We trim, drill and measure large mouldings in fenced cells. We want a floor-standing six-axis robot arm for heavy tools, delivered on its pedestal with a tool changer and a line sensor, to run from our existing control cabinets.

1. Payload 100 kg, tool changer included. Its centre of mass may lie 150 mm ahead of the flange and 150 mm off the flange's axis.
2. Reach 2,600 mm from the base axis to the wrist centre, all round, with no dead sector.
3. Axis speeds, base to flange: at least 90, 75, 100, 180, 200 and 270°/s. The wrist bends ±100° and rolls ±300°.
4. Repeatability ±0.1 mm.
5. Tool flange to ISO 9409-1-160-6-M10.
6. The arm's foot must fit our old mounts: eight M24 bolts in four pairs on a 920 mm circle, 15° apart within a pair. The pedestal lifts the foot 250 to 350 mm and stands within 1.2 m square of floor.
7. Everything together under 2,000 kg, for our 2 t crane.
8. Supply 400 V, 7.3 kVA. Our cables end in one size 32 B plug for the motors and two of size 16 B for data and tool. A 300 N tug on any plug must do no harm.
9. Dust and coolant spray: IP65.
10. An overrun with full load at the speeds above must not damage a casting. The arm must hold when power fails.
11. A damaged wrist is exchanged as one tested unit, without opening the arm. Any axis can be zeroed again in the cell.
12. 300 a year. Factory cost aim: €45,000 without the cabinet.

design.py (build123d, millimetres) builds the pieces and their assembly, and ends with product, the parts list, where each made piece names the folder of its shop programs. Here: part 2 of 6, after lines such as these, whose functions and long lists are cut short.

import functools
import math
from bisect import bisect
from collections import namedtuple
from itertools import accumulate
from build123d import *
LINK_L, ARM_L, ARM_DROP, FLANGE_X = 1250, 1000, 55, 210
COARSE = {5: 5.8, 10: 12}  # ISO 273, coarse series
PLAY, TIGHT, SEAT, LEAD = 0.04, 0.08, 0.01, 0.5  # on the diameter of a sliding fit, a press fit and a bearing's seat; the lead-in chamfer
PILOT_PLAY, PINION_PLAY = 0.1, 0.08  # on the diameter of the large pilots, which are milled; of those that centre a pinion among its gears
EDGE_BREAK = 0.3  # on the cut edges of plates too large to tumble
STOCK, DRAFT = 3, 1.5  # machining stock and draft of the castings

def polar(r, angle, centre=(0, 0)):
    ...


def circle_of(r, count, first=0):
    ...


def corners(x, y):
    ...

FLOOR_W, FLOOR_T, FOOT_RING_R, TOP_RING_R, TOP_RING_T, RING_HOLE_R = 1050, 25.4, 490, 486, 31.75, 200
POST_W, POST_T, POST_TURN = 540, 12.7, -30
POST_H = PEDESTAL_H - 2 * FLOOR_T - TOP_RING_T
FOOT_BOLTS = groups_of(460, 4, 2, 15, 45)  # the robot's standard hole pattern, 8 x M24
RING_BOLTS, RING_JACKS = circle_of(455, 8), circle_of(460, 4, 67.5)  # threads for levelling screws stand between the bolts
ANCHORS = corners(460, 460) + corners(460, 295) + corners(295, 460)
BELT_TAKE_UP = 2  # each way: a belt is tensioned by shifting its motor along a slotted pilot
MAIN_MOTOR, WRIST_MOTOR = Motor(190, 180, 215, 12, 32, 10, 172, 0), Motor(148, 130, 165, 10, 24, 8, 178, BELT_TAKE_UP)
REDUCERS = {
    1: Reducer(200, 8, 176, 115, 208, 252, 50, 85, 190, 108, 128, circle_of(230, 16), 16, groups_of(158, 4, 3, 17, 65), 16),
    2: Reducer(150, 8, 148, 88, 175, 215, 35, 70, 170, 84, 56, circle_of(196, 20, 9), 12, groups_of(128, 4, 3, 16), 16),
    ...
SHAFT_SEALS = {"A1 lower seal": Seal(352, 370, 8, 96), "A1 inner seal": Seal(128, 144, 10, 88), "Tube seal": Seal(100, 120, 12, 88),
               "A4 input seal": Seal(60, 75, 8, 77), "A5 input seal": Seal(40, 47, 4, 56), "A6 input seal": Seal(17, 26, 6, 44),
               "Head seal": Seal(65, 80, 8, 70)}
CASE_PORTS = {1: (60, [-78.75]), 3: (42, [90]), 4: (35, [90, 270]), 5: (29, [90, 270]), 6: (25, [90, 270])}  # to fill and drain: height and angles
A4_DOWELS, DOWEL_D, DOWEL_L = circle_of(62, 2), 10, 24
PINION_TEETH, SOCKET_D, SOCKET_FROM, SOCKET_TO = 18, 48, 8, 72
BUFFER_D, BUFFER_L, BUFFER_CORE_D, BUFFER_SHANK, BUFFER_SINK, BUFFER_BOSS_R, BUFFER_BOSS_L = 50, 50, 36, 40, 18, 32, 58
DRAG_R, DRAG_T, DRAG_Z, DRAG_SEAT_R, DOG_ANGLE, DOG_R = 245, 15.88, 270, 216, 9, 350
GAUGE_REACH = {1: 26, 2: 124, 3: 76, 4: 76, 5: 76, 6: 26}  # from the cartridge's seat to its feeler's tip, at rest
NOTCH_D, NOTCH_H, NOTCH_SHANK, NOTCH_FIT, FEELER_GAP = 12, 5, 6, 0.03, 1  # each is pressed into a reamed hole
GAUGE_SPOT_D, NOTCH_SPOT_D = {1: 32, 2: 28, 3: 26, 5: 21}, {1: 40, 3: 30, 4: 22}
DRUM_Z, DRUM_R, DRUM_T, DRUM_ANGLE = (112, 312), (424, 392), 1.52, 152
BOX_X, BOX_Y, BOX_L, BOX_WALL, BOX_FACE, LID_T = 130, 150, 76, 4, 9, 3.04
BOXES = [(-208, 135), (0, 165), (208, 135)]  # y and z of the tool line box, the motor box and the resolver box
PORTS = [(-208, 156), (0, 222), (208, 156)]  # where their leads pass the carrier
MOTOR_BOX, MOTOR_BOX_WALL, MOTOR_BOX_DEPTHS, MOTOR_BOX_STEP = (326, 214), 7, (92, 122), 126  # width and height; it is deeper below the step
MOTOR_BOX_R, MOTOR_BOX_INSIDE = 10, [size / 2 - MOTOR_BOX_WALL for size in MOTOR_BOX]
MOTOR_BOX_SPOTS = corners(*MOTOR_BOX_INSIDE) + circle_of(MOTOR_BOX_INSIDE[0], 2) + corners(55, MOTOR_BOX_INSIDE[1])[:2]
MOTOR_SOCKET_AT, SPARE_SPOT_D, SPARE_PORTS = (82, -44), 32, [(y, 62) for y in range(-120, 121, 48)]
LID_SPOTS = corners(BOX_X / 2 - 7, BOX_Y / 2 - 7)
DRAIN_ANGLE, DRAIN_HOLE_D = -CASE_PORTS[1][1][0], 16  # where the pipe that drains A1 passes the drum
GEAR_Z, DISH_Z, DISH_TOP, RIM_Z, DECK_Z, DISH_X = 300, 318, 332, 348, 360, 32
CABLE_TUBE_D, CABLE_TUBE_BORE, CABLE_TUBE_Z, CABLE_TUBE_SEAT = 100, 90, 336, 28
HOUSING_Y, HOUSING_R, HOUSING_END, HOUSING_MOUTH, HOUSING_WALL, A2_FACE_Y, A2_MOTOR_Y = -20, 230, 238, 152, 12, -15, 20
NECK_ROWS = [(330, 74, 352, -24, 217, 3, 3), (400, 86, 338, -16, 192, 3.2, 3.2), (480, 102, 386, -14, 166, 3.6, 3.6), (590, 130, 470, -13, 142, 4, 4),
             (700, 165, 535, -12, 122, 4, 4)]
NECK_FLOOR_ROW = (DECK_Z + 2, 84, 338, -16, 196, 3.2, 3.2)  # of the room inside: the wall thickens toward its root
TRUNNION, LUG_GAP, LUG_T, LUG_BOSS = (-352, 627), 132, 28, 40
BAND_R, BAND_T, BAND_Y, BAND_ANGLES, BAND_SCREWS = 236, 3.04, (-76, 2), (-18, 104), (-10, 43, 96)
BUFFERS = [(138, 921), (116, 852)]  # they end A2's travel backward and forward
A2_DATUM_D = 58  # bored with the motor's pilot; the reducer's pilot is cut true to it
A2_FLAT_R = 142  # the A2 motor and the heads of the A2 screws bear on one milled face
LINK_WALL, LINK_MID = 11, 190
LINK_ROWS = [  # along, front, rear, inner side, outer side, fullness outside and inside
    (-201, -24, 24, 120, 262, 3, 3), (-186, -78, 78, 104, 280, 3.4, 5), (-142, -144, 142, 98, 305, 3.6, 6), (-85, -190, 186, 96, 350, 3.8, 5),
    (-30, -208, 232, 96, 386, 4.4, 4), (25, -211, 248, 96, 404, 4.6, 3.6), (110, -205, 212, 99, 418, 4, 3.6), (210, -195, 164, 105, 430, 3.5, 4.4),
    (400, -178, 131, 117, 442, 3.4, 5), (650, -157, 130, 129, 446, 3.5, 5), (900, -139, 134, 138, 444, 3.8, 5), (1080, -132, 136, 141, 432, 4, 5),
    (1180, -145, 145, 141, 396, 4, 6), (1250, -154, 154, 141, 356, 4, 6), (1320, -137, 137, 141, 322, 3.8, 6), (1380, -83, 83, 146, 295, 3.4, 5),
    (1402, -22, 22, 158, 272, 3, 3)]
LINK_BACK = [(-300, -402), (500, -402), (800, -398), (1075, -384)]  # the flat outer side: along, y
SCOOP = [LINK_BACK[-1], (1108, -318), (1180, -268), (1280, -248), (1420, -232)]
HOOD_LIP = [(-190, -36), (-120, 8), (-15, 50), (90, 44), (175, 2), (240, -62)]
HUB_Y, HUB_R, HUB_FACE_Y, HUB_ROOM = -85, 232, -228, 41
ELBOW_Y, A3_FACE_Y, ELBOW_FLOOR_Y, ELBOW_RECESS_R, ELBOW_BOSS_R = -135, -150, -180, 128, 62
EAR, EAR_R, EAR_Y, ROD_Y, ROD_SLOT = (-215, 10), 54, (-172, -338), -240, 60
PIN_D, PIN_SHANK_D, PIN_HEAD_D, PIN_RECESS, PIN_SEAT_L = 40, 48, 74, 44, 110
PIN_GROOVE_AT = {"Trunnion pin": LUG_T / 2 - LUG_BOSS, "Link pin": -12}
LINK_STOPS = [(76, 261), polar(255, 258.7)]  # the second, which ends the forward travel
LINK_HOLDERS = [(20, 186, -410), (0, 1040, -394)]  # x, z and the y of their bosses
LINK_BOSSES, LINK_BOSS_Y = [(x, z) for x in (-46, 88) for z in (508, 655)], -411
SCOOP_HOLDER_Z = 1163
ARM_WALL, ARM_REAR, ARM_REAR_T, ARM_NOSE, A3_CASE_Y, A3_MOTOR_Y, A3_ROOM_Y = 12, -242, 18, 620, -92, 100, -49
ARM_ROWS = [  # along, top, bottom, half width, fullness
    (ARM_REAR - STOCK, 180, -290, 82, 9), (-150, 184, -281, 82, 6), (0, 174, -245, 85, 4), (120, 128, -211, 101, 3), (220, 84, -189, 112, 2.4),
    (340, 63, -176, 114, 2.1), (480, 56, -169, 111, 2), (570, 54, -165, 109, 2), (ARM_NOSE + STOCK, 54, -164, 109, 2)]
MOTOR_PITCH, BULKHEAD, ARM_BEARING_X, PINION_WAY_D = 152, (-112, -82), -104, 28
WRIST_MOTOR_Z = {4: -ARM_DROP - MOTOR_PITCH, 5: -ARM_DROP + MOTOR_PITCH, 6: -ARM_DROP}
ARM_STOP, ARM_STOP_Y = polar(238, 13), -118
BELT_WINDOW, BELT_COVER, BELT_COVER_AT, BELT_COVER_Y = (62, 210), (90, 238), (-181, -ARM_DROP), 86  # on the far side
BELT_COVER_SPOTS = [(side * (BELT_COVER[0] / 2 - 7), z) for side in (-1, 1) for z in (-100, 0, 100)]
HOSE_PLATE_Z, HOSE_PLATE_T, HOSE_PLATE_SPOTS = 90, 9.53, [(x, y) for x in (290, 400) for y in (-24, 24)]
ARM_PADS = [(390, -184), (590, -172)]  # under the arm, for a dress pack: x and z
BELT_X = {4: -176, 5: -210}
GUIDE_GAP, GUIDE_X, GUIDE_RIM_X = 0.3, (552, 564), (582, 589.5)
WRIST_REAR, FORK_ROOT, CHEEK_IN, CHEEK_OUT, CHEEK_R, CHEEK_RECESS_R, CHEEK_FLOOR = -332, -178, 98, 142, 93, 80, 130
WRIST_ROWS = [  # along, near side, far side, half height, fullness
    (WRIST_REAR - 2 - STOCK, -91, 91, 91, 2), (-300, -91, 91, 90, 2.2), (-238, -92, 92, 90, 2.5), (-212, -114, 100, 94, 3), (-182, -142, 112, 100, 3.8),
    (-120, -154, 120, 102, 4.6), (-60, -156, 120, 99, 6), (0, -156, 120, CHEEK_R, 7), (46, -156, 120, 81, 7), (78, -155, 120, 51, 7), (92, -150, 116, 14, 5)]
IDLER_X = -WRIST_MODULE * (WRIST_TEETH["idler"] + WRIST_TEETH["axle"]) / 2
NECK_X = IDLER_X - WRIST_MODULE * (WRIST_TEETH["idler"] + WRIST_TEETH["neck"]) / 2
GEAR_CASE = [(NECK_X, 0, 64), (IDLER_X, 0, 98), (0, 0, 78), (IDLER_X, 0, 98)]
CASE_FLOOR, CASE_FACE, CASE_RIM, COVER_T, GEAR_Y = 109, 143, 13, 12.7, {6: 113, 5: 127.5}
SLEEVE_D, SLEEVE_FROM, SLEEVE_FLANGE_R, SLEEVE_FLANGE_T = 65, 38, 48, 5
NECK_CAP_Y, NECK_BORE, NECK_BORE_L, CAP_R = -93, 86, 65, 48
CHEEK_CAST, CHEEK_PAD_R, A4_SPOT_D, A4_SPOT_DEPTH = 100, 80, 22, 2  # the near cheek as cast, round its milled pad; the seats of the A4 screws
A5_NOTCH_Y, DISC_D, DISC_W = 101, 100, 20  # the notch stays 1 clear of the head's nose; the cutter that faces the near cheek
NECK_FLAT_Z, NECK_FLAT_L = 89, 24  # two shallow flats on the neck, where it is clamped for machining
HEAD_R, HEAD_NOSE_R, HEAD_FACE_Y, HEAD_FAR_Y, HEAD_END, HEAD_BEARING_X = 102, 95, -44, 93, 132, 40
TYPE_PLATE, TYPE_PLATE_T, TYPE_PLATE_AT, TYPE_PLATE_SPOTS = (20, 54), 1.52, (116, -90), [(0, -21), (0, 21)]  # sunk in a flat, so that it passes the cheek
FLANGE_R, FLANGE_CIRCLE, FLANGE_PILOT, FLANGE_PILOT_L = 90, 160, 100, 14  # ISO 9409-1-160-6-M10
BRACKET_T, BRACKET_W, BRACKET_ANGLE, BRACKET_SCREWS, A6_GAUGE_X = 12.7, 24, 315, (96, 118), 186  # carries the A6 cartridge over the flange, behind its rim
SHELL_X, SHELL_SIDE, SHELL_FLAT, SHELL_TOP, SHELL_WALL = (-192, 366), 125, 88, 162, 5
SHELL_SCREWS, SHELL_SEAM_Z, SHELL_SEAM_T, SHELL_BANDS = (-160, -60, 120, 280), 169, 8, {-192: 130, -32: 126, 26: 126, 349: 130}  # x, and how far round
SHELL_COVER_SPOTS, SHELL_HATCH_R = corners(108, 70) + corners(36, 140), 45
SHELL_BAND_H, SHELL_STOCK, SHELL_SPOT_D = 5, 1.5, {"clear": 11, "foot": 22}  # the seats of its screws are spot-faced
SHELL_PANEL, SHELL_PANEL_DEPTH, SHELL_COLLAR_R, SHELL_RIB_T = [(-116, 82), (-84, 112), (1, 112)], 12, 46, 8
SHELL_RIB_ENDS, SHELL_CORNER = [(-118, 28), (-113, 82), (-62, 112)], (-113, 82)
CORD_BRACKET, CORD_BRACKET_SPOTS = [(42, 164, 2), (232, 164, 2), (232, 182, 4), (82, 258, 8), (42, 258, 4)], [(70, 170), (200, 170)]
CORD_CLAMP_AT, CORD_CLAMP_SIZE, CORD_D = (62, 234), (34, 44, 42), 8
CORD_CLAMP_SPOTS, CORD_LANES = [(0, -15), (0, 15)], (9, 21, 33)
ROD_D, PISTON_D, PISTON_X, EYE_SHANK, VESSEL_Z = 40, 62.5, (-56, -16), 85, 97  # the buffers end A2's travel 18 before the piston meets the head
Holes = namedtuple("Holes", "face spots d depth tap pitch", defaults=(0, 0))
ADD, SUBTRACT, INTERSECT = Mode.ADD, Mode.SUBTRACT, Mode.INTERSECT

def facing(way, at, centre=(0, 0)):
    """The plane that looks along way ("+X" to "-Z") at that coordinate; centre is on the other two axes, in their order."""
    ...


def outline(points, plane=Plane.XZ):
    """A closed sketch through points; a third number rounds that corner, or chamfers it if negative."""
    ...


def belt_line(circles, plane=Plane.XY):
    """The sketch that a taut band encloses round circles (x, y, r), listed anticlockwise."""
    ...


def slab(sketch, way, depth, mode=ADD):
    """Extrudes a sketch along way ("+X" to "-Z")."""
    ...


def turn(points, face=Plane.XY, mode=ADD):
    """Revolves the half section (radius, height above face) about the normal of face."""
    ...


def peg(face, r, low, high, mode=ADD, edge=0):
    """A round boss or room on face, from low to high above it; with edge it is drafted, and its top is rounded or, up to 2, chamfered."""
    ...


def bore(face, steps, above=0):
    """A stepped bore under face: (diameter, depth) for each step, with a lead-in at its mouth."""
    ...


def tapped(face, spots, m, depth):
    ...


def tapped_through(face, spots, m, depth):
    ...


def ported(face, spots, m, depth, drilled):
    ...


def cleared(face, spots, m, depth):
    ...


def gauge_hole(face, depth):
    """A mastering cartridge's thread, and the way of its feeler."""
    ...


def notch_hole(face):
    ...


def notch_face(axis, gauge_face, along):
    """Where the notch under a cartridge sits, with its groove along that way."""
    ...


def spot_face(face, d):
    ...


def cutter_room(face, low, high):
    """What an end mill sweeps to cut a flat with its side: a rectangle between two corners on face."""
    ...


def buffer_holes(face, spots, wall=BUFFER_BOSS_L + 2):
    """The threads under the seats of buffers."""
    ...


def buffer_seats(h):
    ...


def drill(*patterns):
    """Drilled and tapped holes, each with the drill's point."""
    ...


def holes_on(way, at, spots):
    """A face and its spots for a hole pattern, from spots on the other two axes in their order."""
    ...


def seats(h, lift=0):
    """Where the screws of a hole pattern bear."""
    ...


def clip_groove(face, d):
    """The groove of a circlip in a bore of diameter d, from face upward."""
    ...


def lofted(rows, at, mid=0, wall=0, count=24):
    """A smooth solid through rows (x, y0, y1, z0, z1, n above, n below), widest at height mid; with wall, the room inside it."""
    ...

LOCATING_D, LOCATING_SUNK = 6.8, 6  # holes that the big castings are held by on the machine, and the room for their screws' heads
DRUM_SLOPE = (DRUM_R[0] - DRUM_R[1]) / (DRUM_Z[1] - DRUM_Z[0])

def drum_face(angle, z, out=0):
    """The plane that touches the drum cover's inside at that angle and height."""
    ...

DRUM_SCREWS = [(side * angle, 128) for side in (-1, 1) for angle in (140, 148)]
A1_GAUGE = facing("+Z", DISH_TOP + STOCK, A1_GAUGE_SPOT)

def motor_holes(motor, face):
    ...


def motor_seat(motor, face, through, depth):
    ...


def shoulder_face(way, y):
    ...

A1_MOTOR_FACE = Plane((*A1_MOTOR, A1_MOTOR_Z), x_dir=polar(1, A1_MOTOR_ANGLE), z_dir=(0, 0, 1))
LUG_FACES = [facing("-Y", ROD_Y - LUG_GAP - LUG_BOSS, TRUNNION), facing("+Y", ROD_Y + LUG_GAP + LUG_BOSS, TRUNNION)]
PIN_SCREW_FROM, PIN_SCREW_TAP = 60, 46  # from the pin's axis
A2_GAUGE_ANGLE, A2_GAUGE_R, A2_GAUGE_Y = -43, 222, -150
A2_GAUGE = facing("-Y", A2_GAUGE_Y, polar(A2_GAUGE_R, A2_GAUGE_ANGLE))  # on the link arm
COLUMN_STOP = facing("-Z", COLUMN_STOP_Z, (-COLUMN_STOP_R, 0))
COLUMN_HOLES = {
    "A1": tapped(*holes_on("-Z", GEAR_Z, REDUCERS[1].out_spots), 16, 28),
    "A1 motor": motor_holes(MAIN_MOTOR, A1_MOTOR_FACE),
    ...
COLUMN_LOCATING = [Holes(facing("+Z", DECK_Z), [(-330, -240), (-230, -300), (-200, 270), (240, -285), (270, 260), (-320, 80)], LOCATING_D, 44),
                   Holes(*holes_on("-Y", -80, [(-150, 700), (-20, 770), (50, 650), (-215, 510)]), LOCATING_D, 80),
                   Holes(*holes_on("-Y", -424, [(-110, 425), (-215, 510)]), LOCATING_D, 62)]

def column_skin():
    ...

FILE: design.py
@functools.cache
def column_room():
    inside = HOUSING_R - HOUSING_WALL
    with BuildPart() as part:
        add(lofted([(z, -x1, -x0, -y1, -y0, *n) for z, x0, x1, y0, y1, *n in [NECK_FLOOR_ROW, *NECK_ROWS[1:]]], LINK_PLANE, -70, HOUSING_WALL, 12))
        turn([(0, -30), (240, -30), (240, 0), (170, 8), (160, A2_MOTOR_Y + STOCK), (0, A2_MOTOR_Y + STOCK)], shoulder_face("+Y", 0), SUBTRACT)
        turn([(0, -30), (26, -30), (26, A2_MOTOR_Y + STOCK), (146, A2_MOTOR_Y + STOCK), (162, 0, -3), (inside, 0, -6), (inside - 2, 138, -10),
              (165, HOUSING_END - HOUSING_WALL, -3), (HOUSING_MOUTH, HOUSING_END - HOUSING_WALL), (HOUSING_MOUTH, HOUSING_END + 20), (0, HOUSING_END + 20)],
              shoulder_face("+Y", 0))
        peg(facing("+X", 60, (66, 470)), 32, 0, 90)  # the way of the shoulder motor's cables
    return part.part


def make_rotating_column():
    with BuildPart() as part:
        add(column_skin())
        add(column_room(), mode=SUBTRACT)
        bore(facing("-Z", GEAR_Z - 5), [(2 * REDUCERS[1].out_r + PILOT_PLAY, 5)])
        bore(facing("-Z", CABLE_TUBE_Z), [(CABLE_TUBE_D, 34)])
        peg(A1_MOTOR_FACE, 135, 0, 10, SUBTRACT)
        motor_seat(MAIN_MOTOR, A1_MOTOR_FACE, 40, 6)
        peg(shoulder_face("-Y", HOUSING_Y), BAND_R + 2, 0, 10, SUBTRACT)
        for spot in BUFFERS:
            peg(facing("-Y", HOUSING_Y, spot), 50, 0, 10, SUBTRACT)
        bore(shoulder_face("-Y", HOUSING_Y), [(2 * REDUCERS[2].out_r + PINION_PLAY, A2_FACE_Y - HOUSING_Y)])
        peg(shoulder_face("+Y", A2_MOTOR_Y), A2_FLAT_R, 0, 10, SUBTRACT)
        motor_seat(MAIN_MOTOR, shoulder_face("+Y", A2_MOTOR_Y), A2_DATUM_D, A2_MOTOR_Y - A2_FACE_Y + 1)
        for face in LUG_FACES:
            peg(face, 48, 0, 10, SUBTRACT)
            bore(face, [(PIN_SHANK_D, LUG_BOSS + 1)])
        buffer_seats(COLUMN_HOLES["buffers"])
        spot_face(COLUMN_STOP, BUFFER_D + 8)
        buffer_seats(COLUMN_HOLES["stop"])
        spot_face(A1_GAUGE, GAUGE_SPOT_D[1])
        drill(*COLUMN_HOLES.values(), *COLUMN_LOCATING)
    return part.part.solid()


LINK_PLANE = Plane((0, 0, 0), x_dir=(0, 0, 1), z_dir=(0, -1, 0))
A3_GAUGE_SPOT = (100, -236)
A3_GAUGE = facing("+Y", -42, A3_GAUGE_SPOT)  # on the arm
A3_NOTCH = Plane(Pos(0, 0, LINK_L) * notch_face(3, A3_GAUGE, (A3_GAUGE.origin.X, 0, A3_GAUGE.origin.Z)).location)
HOLDER_SPAN, SCOOP_SPAN = 75, 48
PORT_FACES = {"fill": facing("+X", HUB_R + 3, (HUB_Y - 17, 0)), "drain": facing("-Z", -HUB_R - 3, (0, HUB_Y - 17))}  # of A2
LINK_HOLES = {
    "A2": tapped(facing("+Y", HUB_Y), REDUCERS[2].case_spots, 12, 20),
    "A3": cleared(facing("-Y", ELBOW_FLOOR_Y, (0, LINK_L)), REDUCERS[3].out_spots, 12, A3_FACE_Y - ELBOW_FLOOR_Y + STOCK),
    "stops": buffer_holes(*holes_on("+Y", HUB_Y, LINK_STOPS)),
    "notch": notch_hole(A3_NOTCH),
    "bosses": tapped_through(facing("-Y", LINK_BOSS_Y), LINK_BOSSES, 8, 22),
    "scoop": tapped(facing("-Y", ELBOW_FLOOR_Y, (0, SCOOP_HOLDER_Z)), [(-SCOOP_SPAN, 0), (SCOOP_SPAN, 0)], 8, 14),
    "pin": tapped(facing("-Z", EAR[1] - PIN_SCREW_FROM, (EAR[0], EAR_Y[1] + PIN_RECESS - PIN_GROOVE_AT["Link pin"])), [(0, 0)], 10, PIN_SCREW_TAP),
    "bond": tapped(facing("-Y", ELBOW_FLOOR_Y, (0, LINK_L)), [polar(100, 30)], 8, 14),
    **{name: ported(face, [(0, 0)], 10, 11, 82) for name, face in PORT_FACES.items()},
    "gauge": gauge_hole(A2_GAUGE, HUB_Y - A2_GAUGE_Y),
    **{f"holder {k}": tapped_through(facing("-Y", y, (x, z)), [(-HOLDER_SPAN, 0), (HOLDER_SPAN, 0)], 8, 22) for k, (x, z, y) in enumerate(LINK_HOLDERS)}}
LINK_LOCATING = [Holes(*holes_on("+Y", HUB_Y - LOCATING_SUNK, [polar(221, angle) for angle in (-28, -72, -108, -144)]), LOCATING_D, 52),
                 Holes(*holes_on("+Y", A3_FACE_Y - LOCATING_SUNK, [polar(44, angle, (0, LINK_L)) for angle in (90, 210, 330)]), LOCATING_D, 36)]


def link_back(inset=0):
    """All that lies outside the link arm's flat outer side; the skin itself is scooped out toward the elbow."""
    back = [Vector(y + inset, u) for u, y in LINK_BACK]
    tail = [back[-1], Vector(back[-1].X + 20, SCOOP[-1][0])] if inset else [Vector(y, u) for u, y in SCOOP]
    rim = Wire.make_polygon([tail[-1], (-500, tail[-1].Y), (-500, back[0].Y), back[0]], close=False)
    return Plane.YZ * Face(Wire([Edge.make_spline(back), Edge.make_spline(tail), *rim.edges()]))


def under_hood(y, shift=0):
    """All that lies below the lip of the hood, where the conduit enters."""
    lip = [Vector(x, z + shift) for x, z in HOOD_LIP]
    rim = Wire.make_polygon([lip[-1], (lip[-1].X, -300), (-300, -300), (-300, lip[0].Y), lip[0]], close=False)
    return facing("-Y", y) * Face(Wire([Edge.make_spline(lip), *rim.edges()]))


def rod_slot(wall=0):
    """The room that the counterbalance's rod sweeps, from A2 at 0 to A2 at -146."""
    x, z = EAR
    return belt_line([(x, z, 52 + wall), (x - 110, z + 190, 34 + wall), (x - 110, z - 200, 30 + wall), (x + 104, z - 220, 30 + wall)],
                     facing("-Y", ROD_Y + ROD_SLOT / 2 + wall))


@functools.cache
def link_skin():
    with BuildPart() as part:
        add(lofted(LINK_ROWS, LINK_PLANE, LINK_MID, count=48))
        extrude(link_back(), 400, both=True, mode=SUBTRACT)
        slab(under_hood(HUB_FACE_Y), "-Y", 300, SUBTRACT)
        turn([(0, STOCK), (HUB_R, STOCK), (HUB_R, -26, 10), (184, -70), (0, -70)], facing("+Y", HUB_Y))
        peg(facing("-Y", EAR_Y[0], EAR), EAR_R + 4, 0, EAR_Y[0] - EAR_Y[1], edge=10)
        turn([(0, STOCK), (140, STOCK), (142, -25), (0, -25)], facing("+Y", ELBOW_Y, (0, LINK_L)))
        peg(facing("+Y", HUB_Y, LINK_STOPS[0]), BUFFER_BOSS_R + 1, -BUFFER_BOSS_L, STOCK, edge=2)
        slab(belt_line([(*LINK_STOPS[1], BUFFER_BOSS_R), (*(0.7 * v for v in LINK_STOPS[1]), 50)], facing("-Y", HUB_Y + STOCK - 0.2)), "-Y", BUFFER_BOSS_L + STOCK)
        turn([(0, -55), (13, -55), (24, -40), (12, STOCK), (0, STOCK)], A2_GAUGE)
        peg(A3_NOTCH, 13, -30, STOCK, edge=2)
        for face in PORT_FACES.values():
            peg(face, 11, -24, 0, edge=1)
        for key in ("bosses", "holder 0", "holder 1"):
            for at in seats(LINK_HOLES[key]):
                peg(Plane(at), 14, -18, 0, edge=2)
        slab(rod_slot(), "-Y", ROD_SLOT, SUBTRACT)
        peg(facing("-Y", EAR_Y[1], EAR), PIN_HEAD_D / 2 - 2, STOCK - PIN_RECESS, 70, SUBTRACT)
        turn([(0, 3 - HUB_ROOM - STOCK), (156, 3 - HUB_ROOM - STOCK, -3), (158, -12), (167, -12), (167, 10), (0, 10)], facing("+Y", HUB_Y), SUBTRACT)
        peg(facing("+Y", A3_FACE_Y, (0, LINK_L)), REDUCERS[3].out_r - STOCK, STOCK, 30, SUBTRACT)
        peg(facing("+Y", A3_FACE_Y, (0, LINK_L)), 58, -LOCATING_SUNK, 30, SUBTRACT)
        for at in seats(LINK_LOCATING[0]):
            peg(Plane(at), 8, 0, 20, SUBTRACT)
        turn([(0, 8), (ELBOW_BOSS_R - 10, 8), (ELBOW_BOSS_R - 8, 14, -1), (ELBOW_BOSS_R - 2, 14, -1), (ELBOW_BOSS_R, STOCK),
              (ELBOW_RECESS_R - 1, STOCK, -2), (ELBOW_RECESS_R + 2, 170), (0, 170)], facing("-Y", ELBOW_FLOOR_Y, (0, LINK_L)), SUBTRACT)
    return part.part


@functools.cache
def link_room():
    with BuildPart() as part:
        add(lofted(LINK_ROWS[2:13], LINK_PLANE, LINK_MID, LINK_WALL))
        extrude(link_back(LINK_WALL), 400, both=True, mode=SUBTRACT)
        turn([(0, 0), (240, 0), (216, -33, -4), (178, -34, -4), (166, -HUB_ROOM - 10, -4), (0, -HUB_ROOM - 10)], facing("+Y", HUB_Y), SUBTRACT)
        slab(under_hood(HUB_FACE_Y + 10, 8), "-Y", 11, SUBTRACT)
        slab(rod_slot(LINK_WALL), "-Y", ROD_SLOT + 2 * LINK_WALL, SUBTRACT)
        peg(facing("-Y", EAR_Y[0] + 1, EAR), 46, 0, 200, SUBTRACT)
        peg(facing("+Y", ELBOW_FLOOR_Y - STOCK - 1, (0, LINK_L)), 140, 0, 60, SUBTRACT)
        peg(facing("+Y", HUB_Y, LINK_STOPS[0]), BUFFER_BOSS_R - 2, -BUFFER_BOSS_L - 1, 0, SUBTRACT)
    return part.part


def make_link_arm():
    hub, elbow, floor = facing("+Y", HUB_Y), facing("+Y", ELBOW_Y, (0, LINK_L)), facing("-Y", ELBOW_FLOOR_Y, (0, LINK_L))
    with BuildPart() as part:
        add(link_skin())
        add(link_room(), mode=SUBTRACT)
        peg(hub, 305, 0, 10, SUBTRACT)
        bore(hub, [(2 * REDUCERS[2].spigot_r + PILOT_PLAY, 15)])
        peg(elbow, 145, 0, 10, SUBTRACT)
        bore(elbow, [(2 * REDUCERS[3].out_r + PILOT_PLAY, ELBOW_Y - A3_FACE_Y)])
        turn([(ELBOW_BOSS_R + 3, 0), (ELBOW_RECESS_R - 6, 0), (ELBOW_RECESS_R - 6, 5), (ELBOW_BOSS_R + 3, 5)], floor, SUBTRACT)
        peg(facing("-Y", EAR_Y[1], EAR), PIN_HEAD_D / 2 + 1, -PIN_RECESS, 70, SUBTRACT)
        bore(facing("-Y", EAR_Y[1] + PIN_RECESS, EAR), [(PIN_SHANK_D, ROD_Y - EAR_Y[1] - PIN_RECESS)])
        bore(facing("-Y", ROD_Y + ROD_SLOT / 2, EAR), [(PIN_D, PIN_SEAT_L - (ROD_Y + ROD_SLOT / 2 - EAR_Y[1] - PIN_RECESS))])
        buffer_seats(LINK_HOLES["stops"])
        spot_face(A2_GAUGE, GAUGE_SPOT_D[2])
        spot_face(A3_NOTCH, NOTCH_SPOT_D[3])
        drill(*LINK_HOLES.values(), *LINK_LOCATING)
    return part.part.solid()


def drive_face(way, x, z=-ARM_DROP):
    return facing(way, x, (0, z))


ARM_PLANE = Plane((0, 0, 0), x_dir=(1, 0, 0), z_dir=(0, 1, 0))
A4_GAUGE_Y = 124
A4_GAUGE = facing("-X", 592, (A4_GAUGE_Y, -ARM_DROP))
A4_GAUGE_ROOM = cutter_room(facing("-Y", A4_GAUGE_Y - 12, (A4_GAUGE.origin.X, -ARM_DROP)), (-24, -36), (0, 36))
BELT_COVER_FACE = facing("+Y", BELT_COVER_Y, BELT_COVER_AT)
ARM_CLIP_FACE = drive_face("-X", ARM_BEARING_X)
ARM_HOLES = {
    "oil": ported(facing("+Z", 172, (0, A3_ROOM_Y - 7)), [(0, 0)], 10, 11, 72),  # of A3
    "A3": tapped(facing("-Y", A3_CASE_Y), REDUCERS[3].case_spots, 10, 21),
    "A3 motor": motor_holes(MAIN_MOTOR, facing("+Y", A3_MOTOR_Y)),
    "A4": tapped(drive_face("+X", ARM_NOSE), REDUCERS[4].case_spots, 8, 20),
    "plate": tapped(facing("+Z", HOSE_PLATE_Z), HOSE_PLATE_SPOTS, 8, 16),
    "stop": buffer_holes(facing("-Y", ARM_STOP_Y), [ARM_STOP], 76),
    "A3 gauge": gauge_hole(A3_GAUGE, 26),
    "A4 gauge": gauge_hole(A4_GAUGE, 24),
    "belt cover": tapped(BELT_COVER_FACE, BELT_COVER_SPOTS, 5, 11),
    **{f"A{axis} motor": tapped_through(drive_face("-X", ARM_REAR, z), circle_of(WRIST_MOTOR.circle / 2, 4, 45), 10, ARM_REAR_T)
       for axis, z in WRIST_MOTOR_Z.items()}}

ARM_LOCATING = [Holes(*holes_on(way, int(way[0] + "1") * 84, [(-233, 21), (-233, -131), (-93, -215)]), LOCATING_D, 86) for way in ("-Y", "+Y")]


def wrist_pilot(axis):
    """The outline of a wrist motor's pilot: a slot where the motor tensions a belt."""
    face, r = drive_face("-X", ARM_REAR, WRIST_MOTOR_Z[axis]), (WRIST_MOTOR.spigot + PILOT_PLAY) / 2
    return belt_line([(0, side * BELT_TAKE_UP, r) for side in (-1, 1)], face)


def arm_loft(wall=0):
    return lofted([(x, -top, -bottom, -w, w, n, n) for x, top, bottom, w, n in ARM_ROWS], ARM_PLANE, wall=wall)


@functools.cache
def arm_skin():
    with BuildPart() as part:
        add(arm_loft())
        peg(facing("-Y", A3_CASE_Y), 169, STOCK, 60, SUBTRACT)
        peg(facing("-Y", 0), 168, 10, STOCK - A3_CASE_Y + 0.2, edge=2)
        peg(facing("+Y", 0), 132, 10, A3_MOTOR_Y + STOCK, edge=2)
        peg(facing("-Y", 0, ARM_STOP), BUFFER_BOSS_R + 2, 30, -ARM_STOP_Y, edge=2)
        slab(belt_line([(*A3_GAUGE_SPOT, 14), (A3_GAUGE_SPOT[0] - 8, A3_GAUGE_SPOT[1] + 52, 24)], facing("-Y", A3_GAUGE.origin.Y - STOCK)), "-Y", 26 - STOCK)
        peg(A3_GAUGE, 12, -8, STOCK, edge=1)
        slab(belt_line([(0, 0, 13), (A4_GAUGE_Y - 100, 0, 24)], Plane(A4_GAUGE.offset(STOCK).origin, (0, -1, 0), (1, 0, 0))), "+X", 24 + STOCK)
        slab(outline([(*spot, 8) for spot in corners(BELT_COVER[0] / 2, BELT_COVER[1] / 2)], BELT_COVER_FACE.offset(STOCK)), "-Y", 24 + STOCK)
        for x in sorted({x for x, _ in HOSE_PLATE_SPOTS}):
            slab(belt_line([(x, -24, 12), (x, 24, 12)], facing("+Z", HOSE_PLATE_Z)), "-Z", 50)
        peg(ARM_HOLES["oil"].face, 11, -20, 0, edge=1)
        peg(facing("-Y", 0, (400, -18)), 22, 80, 111, edge=2)
        for x, z in ARM_PADS:
            peg(facing("-Z", z, (x, 0)), 18, -14, 0, edge=2)
        turn([(0, -A3_ROOM_Y), (106, -A3_ROOM_Y, -2.5), (107, 66), (127, 66), (127, 130), (0, 130)], facing("-Y", 0), SUBTRACT)
    return part.part


@functools.cache
def arm_room():
    with BuildPart() as part:
        add(arm_loft(ARM_WALL))
        for way, x in (("-X", ARM_REAR + ARM_REAR_T), ("+X", ARM_NOSE - 44)):
            peg(drive_face(way, x), 400, 0, 60, SUBTRACT)
        peg(drive_face("+X", BULKHEAD[0]), 400, 0, BULKHEAD[1] - BULKHEAD[0], SUBTRACT)
        peg(ARM_HOLES["oil"].face, 12, -66, 0, SUBTRACT)
        turn([(0, 41), (114, 41, -3), (118, 58, -4), (172, 58, -5), (180, 130), (0, 130)], facing("-Y", 0), SUBTRACT)
        turn([(0, -60), (22, -60), (22, 20, -2), (36, 28, -2), (36, 72, -5), (128, 72, -5), (132, 130), (0, 130)], facing("+Y", 0), SUBTRACT)
        peg(facing("-Y", ARM_STOP_Y, ARM_STOP), BUFFER_BOSS_R - 2, -BUFFER_BOSS_L, 12, SUBTRACT)
        slab(outline([(*spot, 12) for spot in corners(BELT_WINDOW[0] / 2, BELT_WINDOW[1] / 2)], BELT_COVER_FACE.offset(12)), "-Y", 50)
        for z in WRIST_MOTOR_Z.values():
            peg(drive_face("-X", ARM_REAR, z), WRIST_MOTOR.spigot / 2 - STOCK, -ARM_REAR_T - 1, 20)
        for z in (-170, -ARM_DROP, WRIST_MOTOR_Z[5]):
            peg(drive_face("+X", BULKHEAD[0], z), 35, -6, BULKHEAD[1] - BULKHEAD[0] + 6)
        peg(drive_face("+X", ARM_NOSE), REDUCERS[4].spigot_r - STOCK, -50, 20)
    return part.part


def make_arm():
    with BuildPart() as part:
        add(arm_skin())
        add(arm_room(), mode=SUBTRACT)
        peg(drive_face("-X", ARM_REAR), 300, 0, 10, SUBTRACT)
        for axis in BELT_X:
            slab(wrist_pilot(axis), "+X", ARM_REAR_T + 1, SUBTRACT)
        bore(drive_face("-X", ARM_REAR), [(WRIST_MOTOR.spigot + PILOT_PLAY, ARM_REAR_T + 1)])
        bore(drive_face("-X", BULKHEAD[0]), [(80 - SEAT, ARM_BEARING_X + 16 - BULKHEAD[0])])
        clip_groove(ARM_CLIP_FACE, 80)
        peg(drive_face("+X", ARM_NOSE), 120, 0, 10, SUBTRACT)
        bore(drive_face("+X", ARM_NOSE), [(2 * REDUCERS[4].spigot_r + PILOT_PLAY, ARM_NOSE - GUIDE_RIM_X[0])])
        peg(facing("-Y", A3_CASE_Y), 169, 0, 10, SUBTRACT)
        bore(facing("-Y", A3_CASE_Y), [(2 * REDUCERS[3].spigot_r + PINION_PLAY, 29)])
        peg(facing("+Y", A3_MOTOR_Y), 135, 0, 10, SUBTRACT)
        motor_seat(MAIN_MOTOR, facing("+Y", A3_MOTOR_Y), SOCKET_D + 6, SOCKET_TO + 2)
        peg(facing("-Y", 0), PINION_WAY_D / 2, -30, 60, SUBTRACT)
        buffer_seats(ARM_HOLES["stop"])
        spot_face(A3_GAUGE, GAUGE_SPOT_D[3])
        slab(A4_GAUGE_ROOM, "+Y", 30, SUBTRACT)
        slab(outline(corners(BELT_COVER[0] / 2 + 1, BELT_COVER[1] / 2 + 1), BELT_COVER_FACE), "+Y", 2 * STOCK, SUBTRACT)
        drill(*ARM_HOLES.values(), *ARM_LOCATING)
    return part.part.solid()


def cross_face(way, y, x=0):
    return facing(way, y, (x, 0))


CASE_POCKET = [(x, z, r - CASE_RIM) for x, z, r in GEAR_CASE]
COVER_SPOTS = [polar(r - CASE_RIM / 2, side * angle, (x, 0)) for (x, _, r), angles in zip(GEAR_CASE, ((108, 155), (82, 104), (25, 75))) for angle in angles
               for side in (-1, 1)]
COVER_PINS = [(NECK_X - GEAR_CASE[0][2] + CASE_RIM / 2, 0), (GEAR_CASE[2][2] - CASE_RIM / 2, 0)]
SLEEVE_SPOTS = circle_of(40, 4, 45)
A4_NOTCH = Plane(Pos(-ARM_L, 0, ARM_DROP) * notch_face(4, A4_GAUGE, (0, 1, 0)).location)
A5_GAUGE_SPOT = polar(113, 238)
A5_GAUGE = facing("+Y", GAUGE_REACH[5] + FEELER_GAP + NOTCH_H - A5_NOTCH_Y, A5_GAUGE_SPOT)  # on the head
A5_NOTCH = notch_face(5, A5_GAUGE, (A5_GAUGE.origin.X, 0, A5_GAUGE.origin.Z))
A5_NOTCH_FLAT = (A5_GAUGE_SPOT[1] - 54, A5_GAUGE_SPOT[1] + 8)  # its seat is a flat that the cheek's disc cutter sweeps: from and to
WRIST_STOP = facing("+X", FORK_ROOT + 4, (10, 0))  # the head's nose meets its buffer at both ends of A5
A4_DOWEL_HOLES = Holes(facing("-X", WRIST_REAR), A4_DOWELS, DOWEL_D, DOWEL_L / 2 + 1)
WRIST_HOLES = {
    "A4": cleared(*holes_on("+X", FORK_ROOT - A4_SPOT_DEPTH, REDUCERS[4].out_spots), 10, FORK_ROOT - WRIST_REAR),
    "A4 dowels": A4_DOWEL_HOLES,
    "stop": tapped_through(WRIST_STOP, [(0, 0)], 16, 30),
    "oil ways": Holes(*holes_on("+Y", CASE_FLOOR, [(-207, -32), (-207, 32)]), 12, 52),  # the neck and the spur gears share their oil
    "A5": cleared(cross_face("-Y", -CHEEK_FLOOR), REDUCERS[5].out_spots, 8, CHEEK_FLOOR - CHEEK_IN + STOCK),
    "cover": tapped(facing("+Y", CASE_FACE), COVER_SPOTS, 5, 11),
    "pins": Holes(facing("+Y", CASE_FACE), COVER_PINS, 5, 8),
    "neck sleeve": tapped(cross_face("+Y", CASE_FLOOR, NECK_X), SLEEVE_SPOTS, 5, 9),
    "axle sleeve": tapped_through(cross_face("+Y", CASE_FLOOR), SLEEVE_SPOTS, 5, CASE_FLOOR - CHEEK_IN),
    "A4 notch": notch_hole(A4_NOTCH),
    "A5 notch": notch_hole(A5_NOTCH)}


@functools.cache
def wrist_skin():
    with BuildPart() as part:
        add(lofted([(x, near, far, -h, h, n, n) for x, near, far, h, n in WRIST_ROWS], Plane.XY))
        peg(facing("-Y", -CHEEK_OUT), 300, 0, 30, SUBTRACT)
        slab(outline([(FORK_ROOT, -CHEEK_CAST), (100, -CHEEK_CAST), (100, 130), (FORK_ROOT, 130)], facing("+Z", -110)), "+Z", 220, SUBTRACT)
        slab(belt_line(GEAR_CASE, facing("-Y", CASE_FACE + STOCK)), "-Y", CASE_FACE + STOCK - 50)
        slab(outline([(FORK_ROOT, 0), (100, 0), (100, CHEEK_IN), (FORK_ROOT, CHEEK_IN)], facing("+Z", -110)), "+Z", 220, SUBTRACT)
        peg(cross_face("-Y", NECK_CAP_Y, NECK_X), CAP_R + 2, -35, STOCK, edge=1)
        peg(cross_face("+Y", -CHEEK_IN), CHEEK_PAD_R, -6, STOCK, edge=1)
        peg(WRIST_STOP, 24, -8, 0, edge=1)
        peg(A4_NOTCH, 10, -8, STOCK, edge=1)
        peg(A5_NOTCH, DISC_W / 2 - 0.5, -21, STOCK - 0.5)
        slab(belt_line([(x, z, r - STOCK) for x, z, r in CASE_POCKET], facing("-Y", CASE_FLOOR + STOCK)), "+Y", 50, SUBTRACT)
    return part.part

@functools.cache
def wrist_room():
    with BuildPart() as part:
        add(lofted([(-312, -66, 66, -70, 70, 2.2, 2.2), (-260, -67, 68, -72, 72, 2.6, 2.6), (-225, -76, 70, -74, 74, 3, 3),
                    (FORK_ROOT - 16, -100, 72, -80, 80, 3.6, 3.6)], Plane.XY, count=8))
        for first in (-45, 135):  # two ribs, through which the A4 screws clamp
            revolve(outline([(WRIST_REAR, 50), (FORK_ROOT, 50), (FORK_ROOT, 140), (WRIST_REAR, 140)]).rotate(Axis.X, first), Axis.X, 90, mode=SUBTRACT)
        peg(WRIST_STOP, 20, -30, 0, SUBTRACT)
        peg(cross_face("-Y", 0, NECK_X), NECK_BORE / 2 - STOCK, 0, 120)
        peg(cross_face("+Y", 0, NECK_X), SLEEVE_D / 2 - STOCK, 0, 125)
        peg(facing("-X", WRIST_REAR), 44, -30, 20)
    return part.part


def make_wrist_body():
    with BuildPart() as part:
        add(wrist_skin())
        add(wrist_room(), mode=SUBTRACT)
        peg(facing("-X", WRIST_REAR - 2), 100, 0, 10, SUBTRACT)
        bore(facing("-X", WRIST_REAR - 2), [(2 * REDUCERS[4].out_r + PILOT_PLAY, 2)])
        for side in (-1, 1):
            slab(outline([(y, side * (NECK_FLAT_Z + 5 + z)) for y, z in corners(24, 5)], facing("+X", WRIST_REAR - 2)), "+X", NECK_FLAT_L, SUBTRACT)
        peg(facing("+Y", CASE_FACE, (IDLER_X, 0)), 300, 0, 10, SUBTRACT)
        slab(belt_line(CASE_POCKET, facing("-Y", CASE_FLOOR)), "+Y", 50, SUBTRACT)
        bore(cross_face("+Y", CASE_FLOOR, NECK_X), [(SLEEVE_D + PLAY, 50)])
        bore(cross_face("+Y", CASE_FLOOR), [(SLEEVE_D + PLAY, 12)])
        bore(cross_face("+Y", CASE_FLOOR, IDLER_X), [(20, 12)])
        peg(cross_face("-Y", NECK_CAP_Y, NECK_X), CAP_R + 3, 0, 40, SUBTRACT)
        bore(cross_face("-Y", NECK_CAP_Y, NECK_X), [(NECK_BORE, NECK_BORE_L)])
        peg(cross_face("+Y", -CHEEK_IN), CHEEK_PAD_R + 2, 0, 10, SUBTRACT)
        for at in seats(WRIST_HOLES["A4"]):
            peg(Plane(at), A4_SPOT_D / 2, 0, 10, SUBTRACT)
        peg(cross_face("-Y", -CHEEK_FLOOR), CHEEK_RECESS_R, 0, 20, SUBTRACT)
        bore(cross_face("-Y", -CHEEK_FLOOR), [(50, CHEEK_FLOOR - CHEEK_IN + 1)])
        spot_face(A4_NOTCH, NOTCH_SPOT_D[4])
        slab(belt_line([(DISC_D / 2 - A5_NOTCH_Y, z, DISC_D / 2) for z in A5_NOTCH_FLAT], facing("+X", A5_GAUGE_SPOT[0] - DISC_W / 2)), "+X", DISC_W, SUBTRACT)
        drill(*WRIST_HOLES.values())
    return part.part.solid()


HEAD_CLIP_FACE = facing("+X", HEAD_BEARING_X + 16)
BRACKET_WAY = Vector(0, *polar(1, BRACKET_ANGLE))
BRACKET_TOP = Plane(BRACKET_WAY * (FLANGE_R + NOTCH_H + FEELER_GAP + GAUGE_REACH[6]), x_dir=(1, 0, 0), z_dir=BRACKET_WAY)
BRACKET_PAD, BRACKET_SPOTS = BRACKET_TOP.offset(-BRACKET_T), [(x, 0) for x in BRACKET_SCREWS]
BRACKET_ROOM = cutter_room(Plane(BRACKET_PAD.origin + Vector(BRACKET_SCREWS[0] - BRACKET_W / 2, 0, 0), x_dir=BRACKET_WAY, z_dir=(1, 0, 0)), (0, -24), (24, 24))
HEAD_PORTS = [facing(way, int(way[0] + "1") * HEAD_R, (0, -10)) for way in ("+Z", "-Z")]
TYPE_PLATE_FACE = facing("-Y", TYPE_PLATE_AT[1], (TYPE_PLATE_AT[0], 0))
HEAD_HOLES = {
    "type plate": tapped(TYPE_PLATE_FACE, TYPE_PLATE_SPOTS, 4, 8),
    "A5": tapped(facing("-Y", HEAD_FACE_Y), REDUCERS[5].case_spots, 8, 14),
    "A6": tapped(facing("+X", HEAD_END), REDUCERS[6].case_spots, 8, 15),
    "gauge": gauge_hole(A5_GAUGE, 24),
    "bracket": tapped(BRACKET_PAD, BRACKET_SPOTS, 6, 14),
    **{f"port {k}": ported(face, [(0, 0)], 10, 11, 22) for k, face in enumerate(HEAD_PORTS)}}


@functools.cache
def head_skin():
    with BuildPart() as part:
        turn([(0, 40), (HEAD_NOSE_R, 40), (HEAD_NOSE_R, HEAD_END + STOCK), (0, HEAD_END + STOCK)], facing("+X", 0))
        peg(facing("-Y", HEAD_FACE_Y), HEAD_R + 2, STOCK, 80, SUBTRACT)
        turn([(0, HEAD_FACE_Y - STOCK - 0.2), (HEAD_R, HEAD_FACE_Y - STOCK - 0.2), (HEAD_R, 14, 20), (70, 62, 20), (68, HEAD_FAR_Y + STOCK),
              (0, HEAD_FAR_Y + STOCK)], facing("+Y", 0))
        slab(belt_line([(*A5_GAUGE_SPOT, 11), (*(0.7 * v for v in A5_GAUGE_SPOT), 20)], facing("-Y", A5_GAUGE.origin.Y - 2)), "-Y", 22)
        peg(A5_GAUGE, 9.8, -6, STOCK, edge=1)
        slab(outline([(-30, -40), (TYPE_PLATE[0] / 2 + 2, -40), (TYPE_PLATE[0] / 2 + 2, 40), (-30, 40)], TYPE_PLATE_FACE), "-Y", 10, SUBTRACT)
        extrude(belt_line([(*spot, BRACKET_W / 2 - 2) for spot in BRACKET_SPOTS], BRACKET_PAD.offset(STOCK)), -18 - STOCK)
    return part.part


@functools.cache
def head_room():
    with BuildPart() as part:
        turn([(0, -60), (74, -60), (74, -22, 4), (86, -18, 6), (86, 8, 10), (56, 54, 10), (36, 62, 6), (36, 110), (0, 110)], facing("+Y", 0))
        peg(facing("+X", HEAD_BEARING_X - 4), 42, 0, 80, SUBTRACT)
        turn([(0, 20), (25, 20), (25, 106), (65, 110), (65, 150), (0, 150)], facing("+X", 0))
        slab(outline([(-32, -62, 20), (62, -62, 50), (62, 62, 50), (-32, 62, 20)], facing("+X", 94)), "+X", 20)
    return part.part


def make_tilting_head():
    with BuildPart() as part:
        add(head_skin())
        add(head_room(), mode=SUBTRACT)
        peg(facing("-Y", HEAD_FACE_Y), HEAD_R + 2, 0, 10, SUBTRACT)
        bore(facing("-Y", HEAD_FACE_Y), [(2 * REDUCERS[5].spigot_r + PILOT_PLAY, 9)])
        peg(facing("+Y", HEAD_FAR_Y), 72, 0, 10, SUBTRACT)
        bore(facing("+Y", HEAD_FAR_Y), [(90 - SEAT, 13), (82, 15), (SHAFT_SEALS["Head seal"].outside, HEAD_FAR_Y - SHAFT_SEALS["Head seal"].at)])
        peg(facing("+X", HEAD_END), 100, 0, 10, SUBTRACT)
        bore(facing("+X", HEAD_END), [(2 * REDUCERS[6].spigot_r + PILOT_PLAY, 19), (62 - SEAT, HEAD_END - HEAD_BEARING_X), (56, HEAD_END - 30)])
        clip_groove(HEAD_CLIP_FACE, 62)
        spot_face(A5_GAUGE, GAUGE_SPOT_D[5])
        slab(BRACKET_ROOM, "+X", 60, SUBTRACT)
        drill(*HEAD_HOLES.values())
    return part.part.solid()


SHELL_HOLES = {
    "clear": cleared(*holes_on("-Y", -SHELL_SEAM_T, [(x, SHELL_SEAM_Z) for x in SHELL_SCREWS]), 5, SHELL_SEAM_T),
    "tapped": tapped_through(*holes_on("-Y", -SHELL_SEAM_T - SHELL_STOCK, [(x, -SHELL_SEAM_Z) for x in SHELL_SCREWS]), 5, SHELL_SEAM_T + SHELL_STOCK),
    "cover": tapped_through(*holes_on("-X", SHELL_X[0], [spot for spot in SHELL_COVER_SPOTS if spot[0] < 0]), 5, SHELL_WALL),
    "bracket": tapped_through(*holes_on("-Y", -SHELL_SEAM_T - SHELL_STOCK, CORD_BRACKET_SPOTS), 5, SHELL_SEAM_T + SHELL_STOCK),
    "foot": cleared(*holes_on("-Y", -SHELL_SIDE - 1, [(-46, -42), (-46, 42)]), 6, SHELL_WALL + 1)}


def shell_corners(inset):
    return [(inset - SHELL_SIDE, SHELL_FLAT - 0.45 * inset, 8 - inset), (-52 + 0.3 * inset, SHELL_TOP - inset - 3, 70 - inset)]


def shell_form(inset, past=0):
    """One half of the counterbalance's shell, or the room in it."""
    rear, front = SHELL_X
    half, end = [*shell_corners(inset), (past, SHELL_TOP - inset)], front - inset
    with BuildPart() as part:
        slab(outline([*half, *((y, -z, *r) for y, z, *r in half[::-1])], facing("+X", rear + inset)), "+X", front - rear - 2 * inset)
        slab(outline([(end, past), (end - 4, -130), (end + 10, -130), (end + 10, past)], facing("+Z", -200)), "+Z", 400, SUBTRACT)
        for sign in (-1, 1):
            slab(outline([(front - 52 - inset * 1.4, sign * 175), (front + 8 - inset * 1.4, sign * 112), (front + 20, sign * 175)], facing("-Y", 10)), "-Y",
                 150, SUBTRACT)
    return part.part


def shell_panel():
    return outline(SHELL_PANEL + [(y, -z) for y, z in SHELL_PANEL[::-1]], facing("+X", SHELL_X[1] - SHELL_PANEL_DEPTH))


@functools.cache
def shell_skin():
    rear, front = SHELL_X
    with BuildPart() as part:
        add(shell_form(0))
        for sign in (-1, 1):
            slab(outline([(rear + 2, sign * 150), (rear + 2, sign * (SHELL_SEAM_Z + 8), 6), (front - 62, sign * (SHELL_SEAM_Z + 8), 6),
                          (front - 44, sign * 150)], facing("-Y", 0)), "-Y", SHELL_SEAM_T + SHELL_STOCK)
            slab(outline([(-SHELL_SIDE - 4, sign * (SHELL_FLAT - 9), 2), (-SHELL_SIDE - 4, sign * (SHELL_FLAT - 1), 2), (-SHELL_SIDE + 4, sign * SHELL_FLAT),
                          (-SHELL_SIDE + 2, sign * (SHELL_FLAT - 10))], facing("+X", rear + 5)), "+X", front - rear - 10)
        for x, reach in SHELL_BANDS.items():
            add(shell_form(-SHELL_BAND_H) & Solid.make_box(9, reach, 400, Plane((x, -reach, -200))))
        slab(shell_panel(), "+X", 20, SUBTRACT)
        floor = front - SHELL_PANEL_DEPTH - 1
        for sign in (-1, 1):
            for y, z in SHELL_RIB_ENDS:
                slab(belt_line([(y / 4, sign * z / 4, SHELL_RIB_T / 2), (y, sign * z, SHELL_RIB_T / 2)], facing("+X", floor)), "+X", front + 1 - floor)
            peg(facing("+X", floor, (SHELL_CORNER[0], sign * SHELL_CORNER[1])), 8, 0, front + 3 - floor)
        revolve(outline([(floor, 0), (front + 3, 0), (front + 3, SHELL_COLLAR_R), (floor, SHELL_COLLAR_R)]), Axis.X, 180)
        peg(facing("-Y", -SHELL_SIDE), 72, 0, 2, SUBTRACT)
        for at in seats(SHELL_HOLES["foot"]):
            peg(Plane(at), 9, -2, SHELL_STOCK)
    return part.part


@functools.cache
def shell_room():
    with BuildPart() as part:
        add(shell_form(SHELL_WALL, 1))
        peg(facing("+X", SHELL_X[1] - SHELL_PANEL_DEPTH - SHELL_WALL), 220, 0, 30, SUBTRACT)
        for z, r in ((0, 38), (VESSEL_Z - 12, 22), (12 - VESSEL_Z, 22)):  # rod, gauge and filling valve
            peg(facing("+X", SHELL_X[1] - 20, (0, z)), r, 0, 30)
        peg(facing("-X", SHELL_X[0]), SHELL_HATCH_R, -8, 8)  # to reach the breather
        peg(facing("-Y", -SHELL_SIDE), PIN_SHANK_D / 2 + 3, -8, 8)
    return part.part


def make_shell_half():
    with BuildPart() as part:
        add(shell_skin())
        add(shell_room(), mode=SUBTRACT)
        for key, d in SHELL_SPOT_D.items():
            for at in seats(SHELL_HOLES[key]):
                spot_face(Plane(at), d)
        drill(*SHELL_HOLES.values())
    return part.part.solid()


# ---------------------------------------------------------------- plates and sheet metal

TOP = Plane.XY  # a plate lies under its upper face
ROUND_HOLE = lambda spots, d, depth: Holes(TOP, spots, d, depth + 1)
FLOOR_HOLES = tapped_through(TOP, RING_BOLTS, 24, FLOOR_T)
FOOT_RING_HOLES = [cleared(TOP, RING_BOLTS, 24, FLOOR_T), tapped_through(TOP, RING_JACKS, 16, FLOOR_T)]
TOP_RING_HOLES = tapped_through(TOP, FOOT_BOLTS, 24, TOP_RING_T)


def break_edges(part, axis=Axis.Z):
    """Deburrs the cut edges of both end faces."""
    faces = part.faces().sort_by(axis)
    chamfer(faces[0].edges() + faces[-1].edges(), EDGE_BREAK)


def make_floor_plate():
    with BuildPart() as part:
        slab(outline([(*spot, 8) for spot in corners(FLOOR_W / 2, FLOOR_W / 2)], TOP), "-Z", FLOOR_T)
        break_edges(part)
        drill(FLOOR_HOLES, ROUND_HOLE(ANCHORS, 25, FLOOR_T))
    return part.part


def make_foot_ring():
    with BuildPart() as part:
        turn([(RING_HOLE_R, 0), (FOOT_RING_R, 0), (FOOT_RING_R, -FLOOR_T), (RING_HOLE_R, -FLOOR_T)])
        break_edges(part)
        drill(*FOOT_RING_HOLES)
    return part.part


def make_post_wall():
    with BuildPart() as part:
        slab(outline(corners((POST_W - POST_T) / 2, POST_H / 2), TOP), "-Z", POST_T)
    return part.part


def make_top_ring():
    with BuildPart() as part:
        turn([(RING_HOLE_R, 0), (TOP_RING_R, 0), (TOP_RING_R, -TOP_RING_T), (RING_HOLE_R, -TOP_RING_T)])
        break_edges(part)
        drill(TOP_RING_HOLES)
    return part.part


DRUM_HOLES = [*(cleared(drum_face(angle, z, DRUM_T + 0.5), [(0, 0)], 6, DRUM_T + 1) for angle, z in DRUM_SCREWS),
              Holes(drum_face(DRAIN_ANGLE, GEAR_Z - CASE_PORTS[1][0], DRUM_T + 0.5), [(0, 0)], DRAIN_HOLE_D, DRUM_T + 2)]


def make_drum_cover():
    out = Vector(1, 0, DRUM_SLOPE).normalized() * DRUM_T
    (low, high), (foot, rim) = DRUM_Z, DRUM_R
    with BuildPart() as part:
        revolve(outline([(foot, low), (foot + out.X, low + out.Z), (rim + out.X, high + out.Z), (rim, high)]).rotate(Axis.Z, -DRUM_ANGLE), Axis.Z,
                2 * DRUM_ANGLE)
        drill(*DRUM_HOLES)
    return part.part


def make_drag_ring():
    with BuildPart() as part:
        peg(TOP, DRAG_R, -DRAG_T, 0)
        slab(outline([(0, 0), (*polar(DOG_R, -DOG_ANGLE), 6), (*polar(DOG_R, DOG_ANGLE), 6)], TOP), "-Z", DRAG_T)
        fillet(part.edges().filter_by(Axis.Z).filter_by_position(Axis.X, DRAG_SEAT_R, DRAG_R), 12)
        peg(TOP, REDUCERS[1].neck_r + 0.3, -DRAG_T, 0, SUBTRACT)
    return part.part


def make_shell_cover():
    quarter = shell_corners(-SHELL_BAND_H)
    half = quarter + [(-y, z, r) for y, z, r in quarter[::-1]]
    with BuildPart() as part:
        slab(outline(half + [(y, -z, r) for y, z, r in half[::-1]], TOP), "-Z", LID_T)
        break_edges(part)
        drill(cleared(TOP, SHELL_COVER_SPOTS, 5, LID_T))
    return part.part


CORD_CLAMP_HOLES = tapped_through(facing("+Z", 0, CORD_CLAMP_AT), CORD_CLAMP_SPOTS, 4, LID_T)


def make_cord_bracket():
    with BuildPart() as part:
        slab(outline(CORD_BRACKET, TOP), "-Z", LID_T)
        slab(belt_line([(SHELL_SCREWS[2], z, 8) for z in (SHELL_TOP - 8, SHELL_SEAM_Z)]), "-Z", LID_T, SUBTRACT)  # round a seam screw
        drill(cleared(TOP, CORD_BRACKET_SPOTS, 5, LID_T), CORD_CLAMP_HOLES)
    return part.part


def make_belt_cover():
    with BuildPart() as part:
        slab(outline([(*spot, 8) for spot in corners(BELT_COVER[0] / 2, BELT_COVER[1] / 2)], TOP), "-Z", LID_T)
        drill(ROUND_HOLE(BELT_COVER_SPOTS, COARSE[5], LID_T))
    return part.part


def make_type_plate():
    with BuildPart() as part:
        slab(outline([(*spot, 3) for spot in corners(TYPE_PLATE[0] / 2, TYPE_PLATE[1] / 2)], TOP), "-Z", TYPE_PLATE_T)
        drill(cleared(TOP, TYPE_PLATE_SPOTS, 4, TYPE_PLATE_T))
    return part.part


BRACKET_HOLES = [cleared(TOP, BRACKET_SPOTS, 6, BRACKET_T), tapped_through(TOP, [(A6_GAUGE_X, 0)], 12, BRACKET_T)]


def make_gauge_bracket():
    with BuildPart() as part:
        slab(belt_line([(x, 0, BRACKET_W / 2) for x in (BRACKET_SCREWS[0], A6_GAUGE_X)]), "-Z", BRACKET_T)
        drill(*BRACKET_HOLES)
    return part.part


# A connector's housing: half its flange, half its body, half the panel's cut-out, its screws and their thread, and the port that its leads leave the box by
Socket = namedtuple("Socket", "flange body opening spots screw port")
SMALL_SOCKET = Socket((21.5, 56.5), (21, 46.5), (17.5, 43), corners(16, 51.5), 4, 46)  # size 16 B: cut-out 86 x 35, four M4 on 103 x 32
MOTOR_SOCKET = Socket((45, 62), (41, 47), (37, 43), corners(32.5, 55), 5, 60)  # size 32 B: cut-out 86 x 74, four M5 on 110 x 65
CUT_OUT_R = 3.5
SOCKETS, BOX_SPOTS = [SMALL_SOCKET, MOTOR_SOCKET, SMALL_SOCKET], corners(54, 22)
SOCKET_FACE = Plane((-BOX_X / 2, 0, 0), x_dir=(0, 0, 1), z_dir=(-1, 0, 0))
PORT_FACE = facing("+X", BOX_X / 2, (PORTS[0][1] - BOXES[0][1], 0))
BOX_HOLES = {"back": tapped_through(facing("+X", BOX_X / 2), BOX_SPOTS, 6, BOX_FACE), "top": tapped(facing("+Z", BOX_L / 2), LID_SPOTS, 5, 11),
             "bottom": tapped(facing("-Z", -BOX_L / 2), LID_SPOTS, 5, 11)}


SOCKET_HOLES = tapped_through(SOCKET_FACE, SMALL_SOCKET.spots, SMALL_SOCKET.screw, BOX_FACE)
# The motor box is a casting that lies with its open side, z = 0, on the carrier
MOTOR_SOCKET_FACE = Plane((*MOTOR_SOCKET_AT, MOTOR_BOX_DEPTHS[1] + 2), x_dir=(0, 1, 0), z_dir=(0, 0, 1))
MOTOR_BOX_HOLES = {"back": tapped(*holes_on("-Z", 0, MOTOR_BOX_SPOTS), 6, 13),
                   "socket": tapped_through(MOTOR_SOCKET_FACE, MOTOR_SOCKET.spots, MOTOR_SOCKET.screw, BOX_FACE),
                   "spare": ported(facing("+Z", MOTOR_BOX_DEPTHS[0] + 2), SPARE_PORTS, 16, BOX_FACE + 3, BOX_FACE + 5)}


def socket_opening(socket, face, play=0, r=CUT_OUT_R):
    return outline([(*spot, r) for spot in corners(*(half - play for half in socket.opening))], face)


def box_inside():
    """The corners of a box's inside, with their radii: round a screw boss at each."""
    x, y, boss = BOX_X / 2, BOX_Y / 2, 13
    quarter = [(x - BOX_FACE, y - boss, 2), (x - boss, y - boss, 1.5), (x - boss, y - BOX_WALL, 2)]
    half = quarter + [(-u, v, r) for u, v, r in quarter[::-1]]
    return half + [(u, -v, r) for u, v, r in half[::-1]]


BOX_OUTSIDE = [(*spot, 7) for spot in corners(BOX_X / 2, BOX_Y / 2)]


def box_section():
    """The extrusion that the connection boxes are cut from."""
    return Face(outline(BOX_OUTSIDE, Plane.XY).outer_wire(), [outline(box_inside(), Plane.XY).outer_wire()])


def make_box_body():
    with BuildPart() as part:
        extrude(box_section(), BOX_L / 2, both=True)
        slab(socket_opening(SMALL_SOCKET, SOCKET_FACE), "+X", BOX_FACE + 1, SUBTRACT)
        peg(PORT_FACE, SMALL_SOCKET.port / 2, -BOX_FACE - 1, 0, SUBTRACT)
        drill(*BOX_HOLES.values(), SOCKET_HOLES)
    return part.part


def motor_box_form(wall=0):
    """The stepped block of the motor box, or the room in it."""
    x, y = (size / 2 - wall for size in MOTOR_BOX)
    (upper, lower), step = (depth - wall for depth in MOTOR_BOX_DEPTHS), MOTOR_BOX_STEP - MOTOR_BOX[1] / 2 - wall
    with BuildPart() as part:
        extrude(outline([(*spot, MOTOR_BOX_R - wall) for spot in corners(x, y)], facing("+Z", -STOCK)), lower + STOCK, taper=DRAFT)
        extrude(outline([(step - 2, lower + 1), (step, upper, 4 + wall), (y + 1, upper), (y + 1, lower + 1)], Plane.YZ), x + 1, both=True, mode=SUBTRACT)
        for spot in MOTOR_BOX_SPOTS * bool(wall):
            turn([(0, -STOCK), (wall, -STOCK), (wall + 3.5, lower), (0, lower)], facing("+Z", 0, spot), SUBTRACT)
    return part.part


@functools.cache
def motor_box_skin():
    with BuildPart() as part:
        add(motor_box_form())
        extrude(outline([(*spot, 7) for spot in corners(*(half + 3 for half in MOTOR_SOCKET.flange))], MOTOR_SOCKET_FACE.offset(-3)), 3 + STOCK, taper=DRAFT)
        for at in seats(MOTOR_BOX_HOLES["spare"]):
            turn([(0, -3), (15, -3), (14, STOCK), (0, STOCK)], Plane(at))
    return part.part


def make_motor_box_body():
    with BuildPart() as part:
        add(motor_box_skin())
        add(motor_box_form(MOTOR_BOX_WALL), mode=SUBTRACT)
        split(bisect_by=Plane.XY)
        split(bisect_by=MOTOR_SOCKET_FACE, keep=Keep.BOTTOM)
        slab(socket_opening(MOTOR_SOCKET, MOTOR_SOCKET_FACE), "-Z", BOX_FACE + 1, SUBTRACT)
        for at in seats(MOTOR_BOX_HOLES["spare"]):
            spot_face(Plane(at), SPARE_SPOT_D)
        drill(*MOTOR_BOX_HOLES.values())
    return part.part


MOTOR_GASKET = [[(*spot, r) for spot in corners(*(size / 2 - inset for size in MOTOR_BOX))] for inset, r in ((0, MOTOR_BOX_R), (2 * MOTOR_BOX_WALL, 4))]  # outside, inside
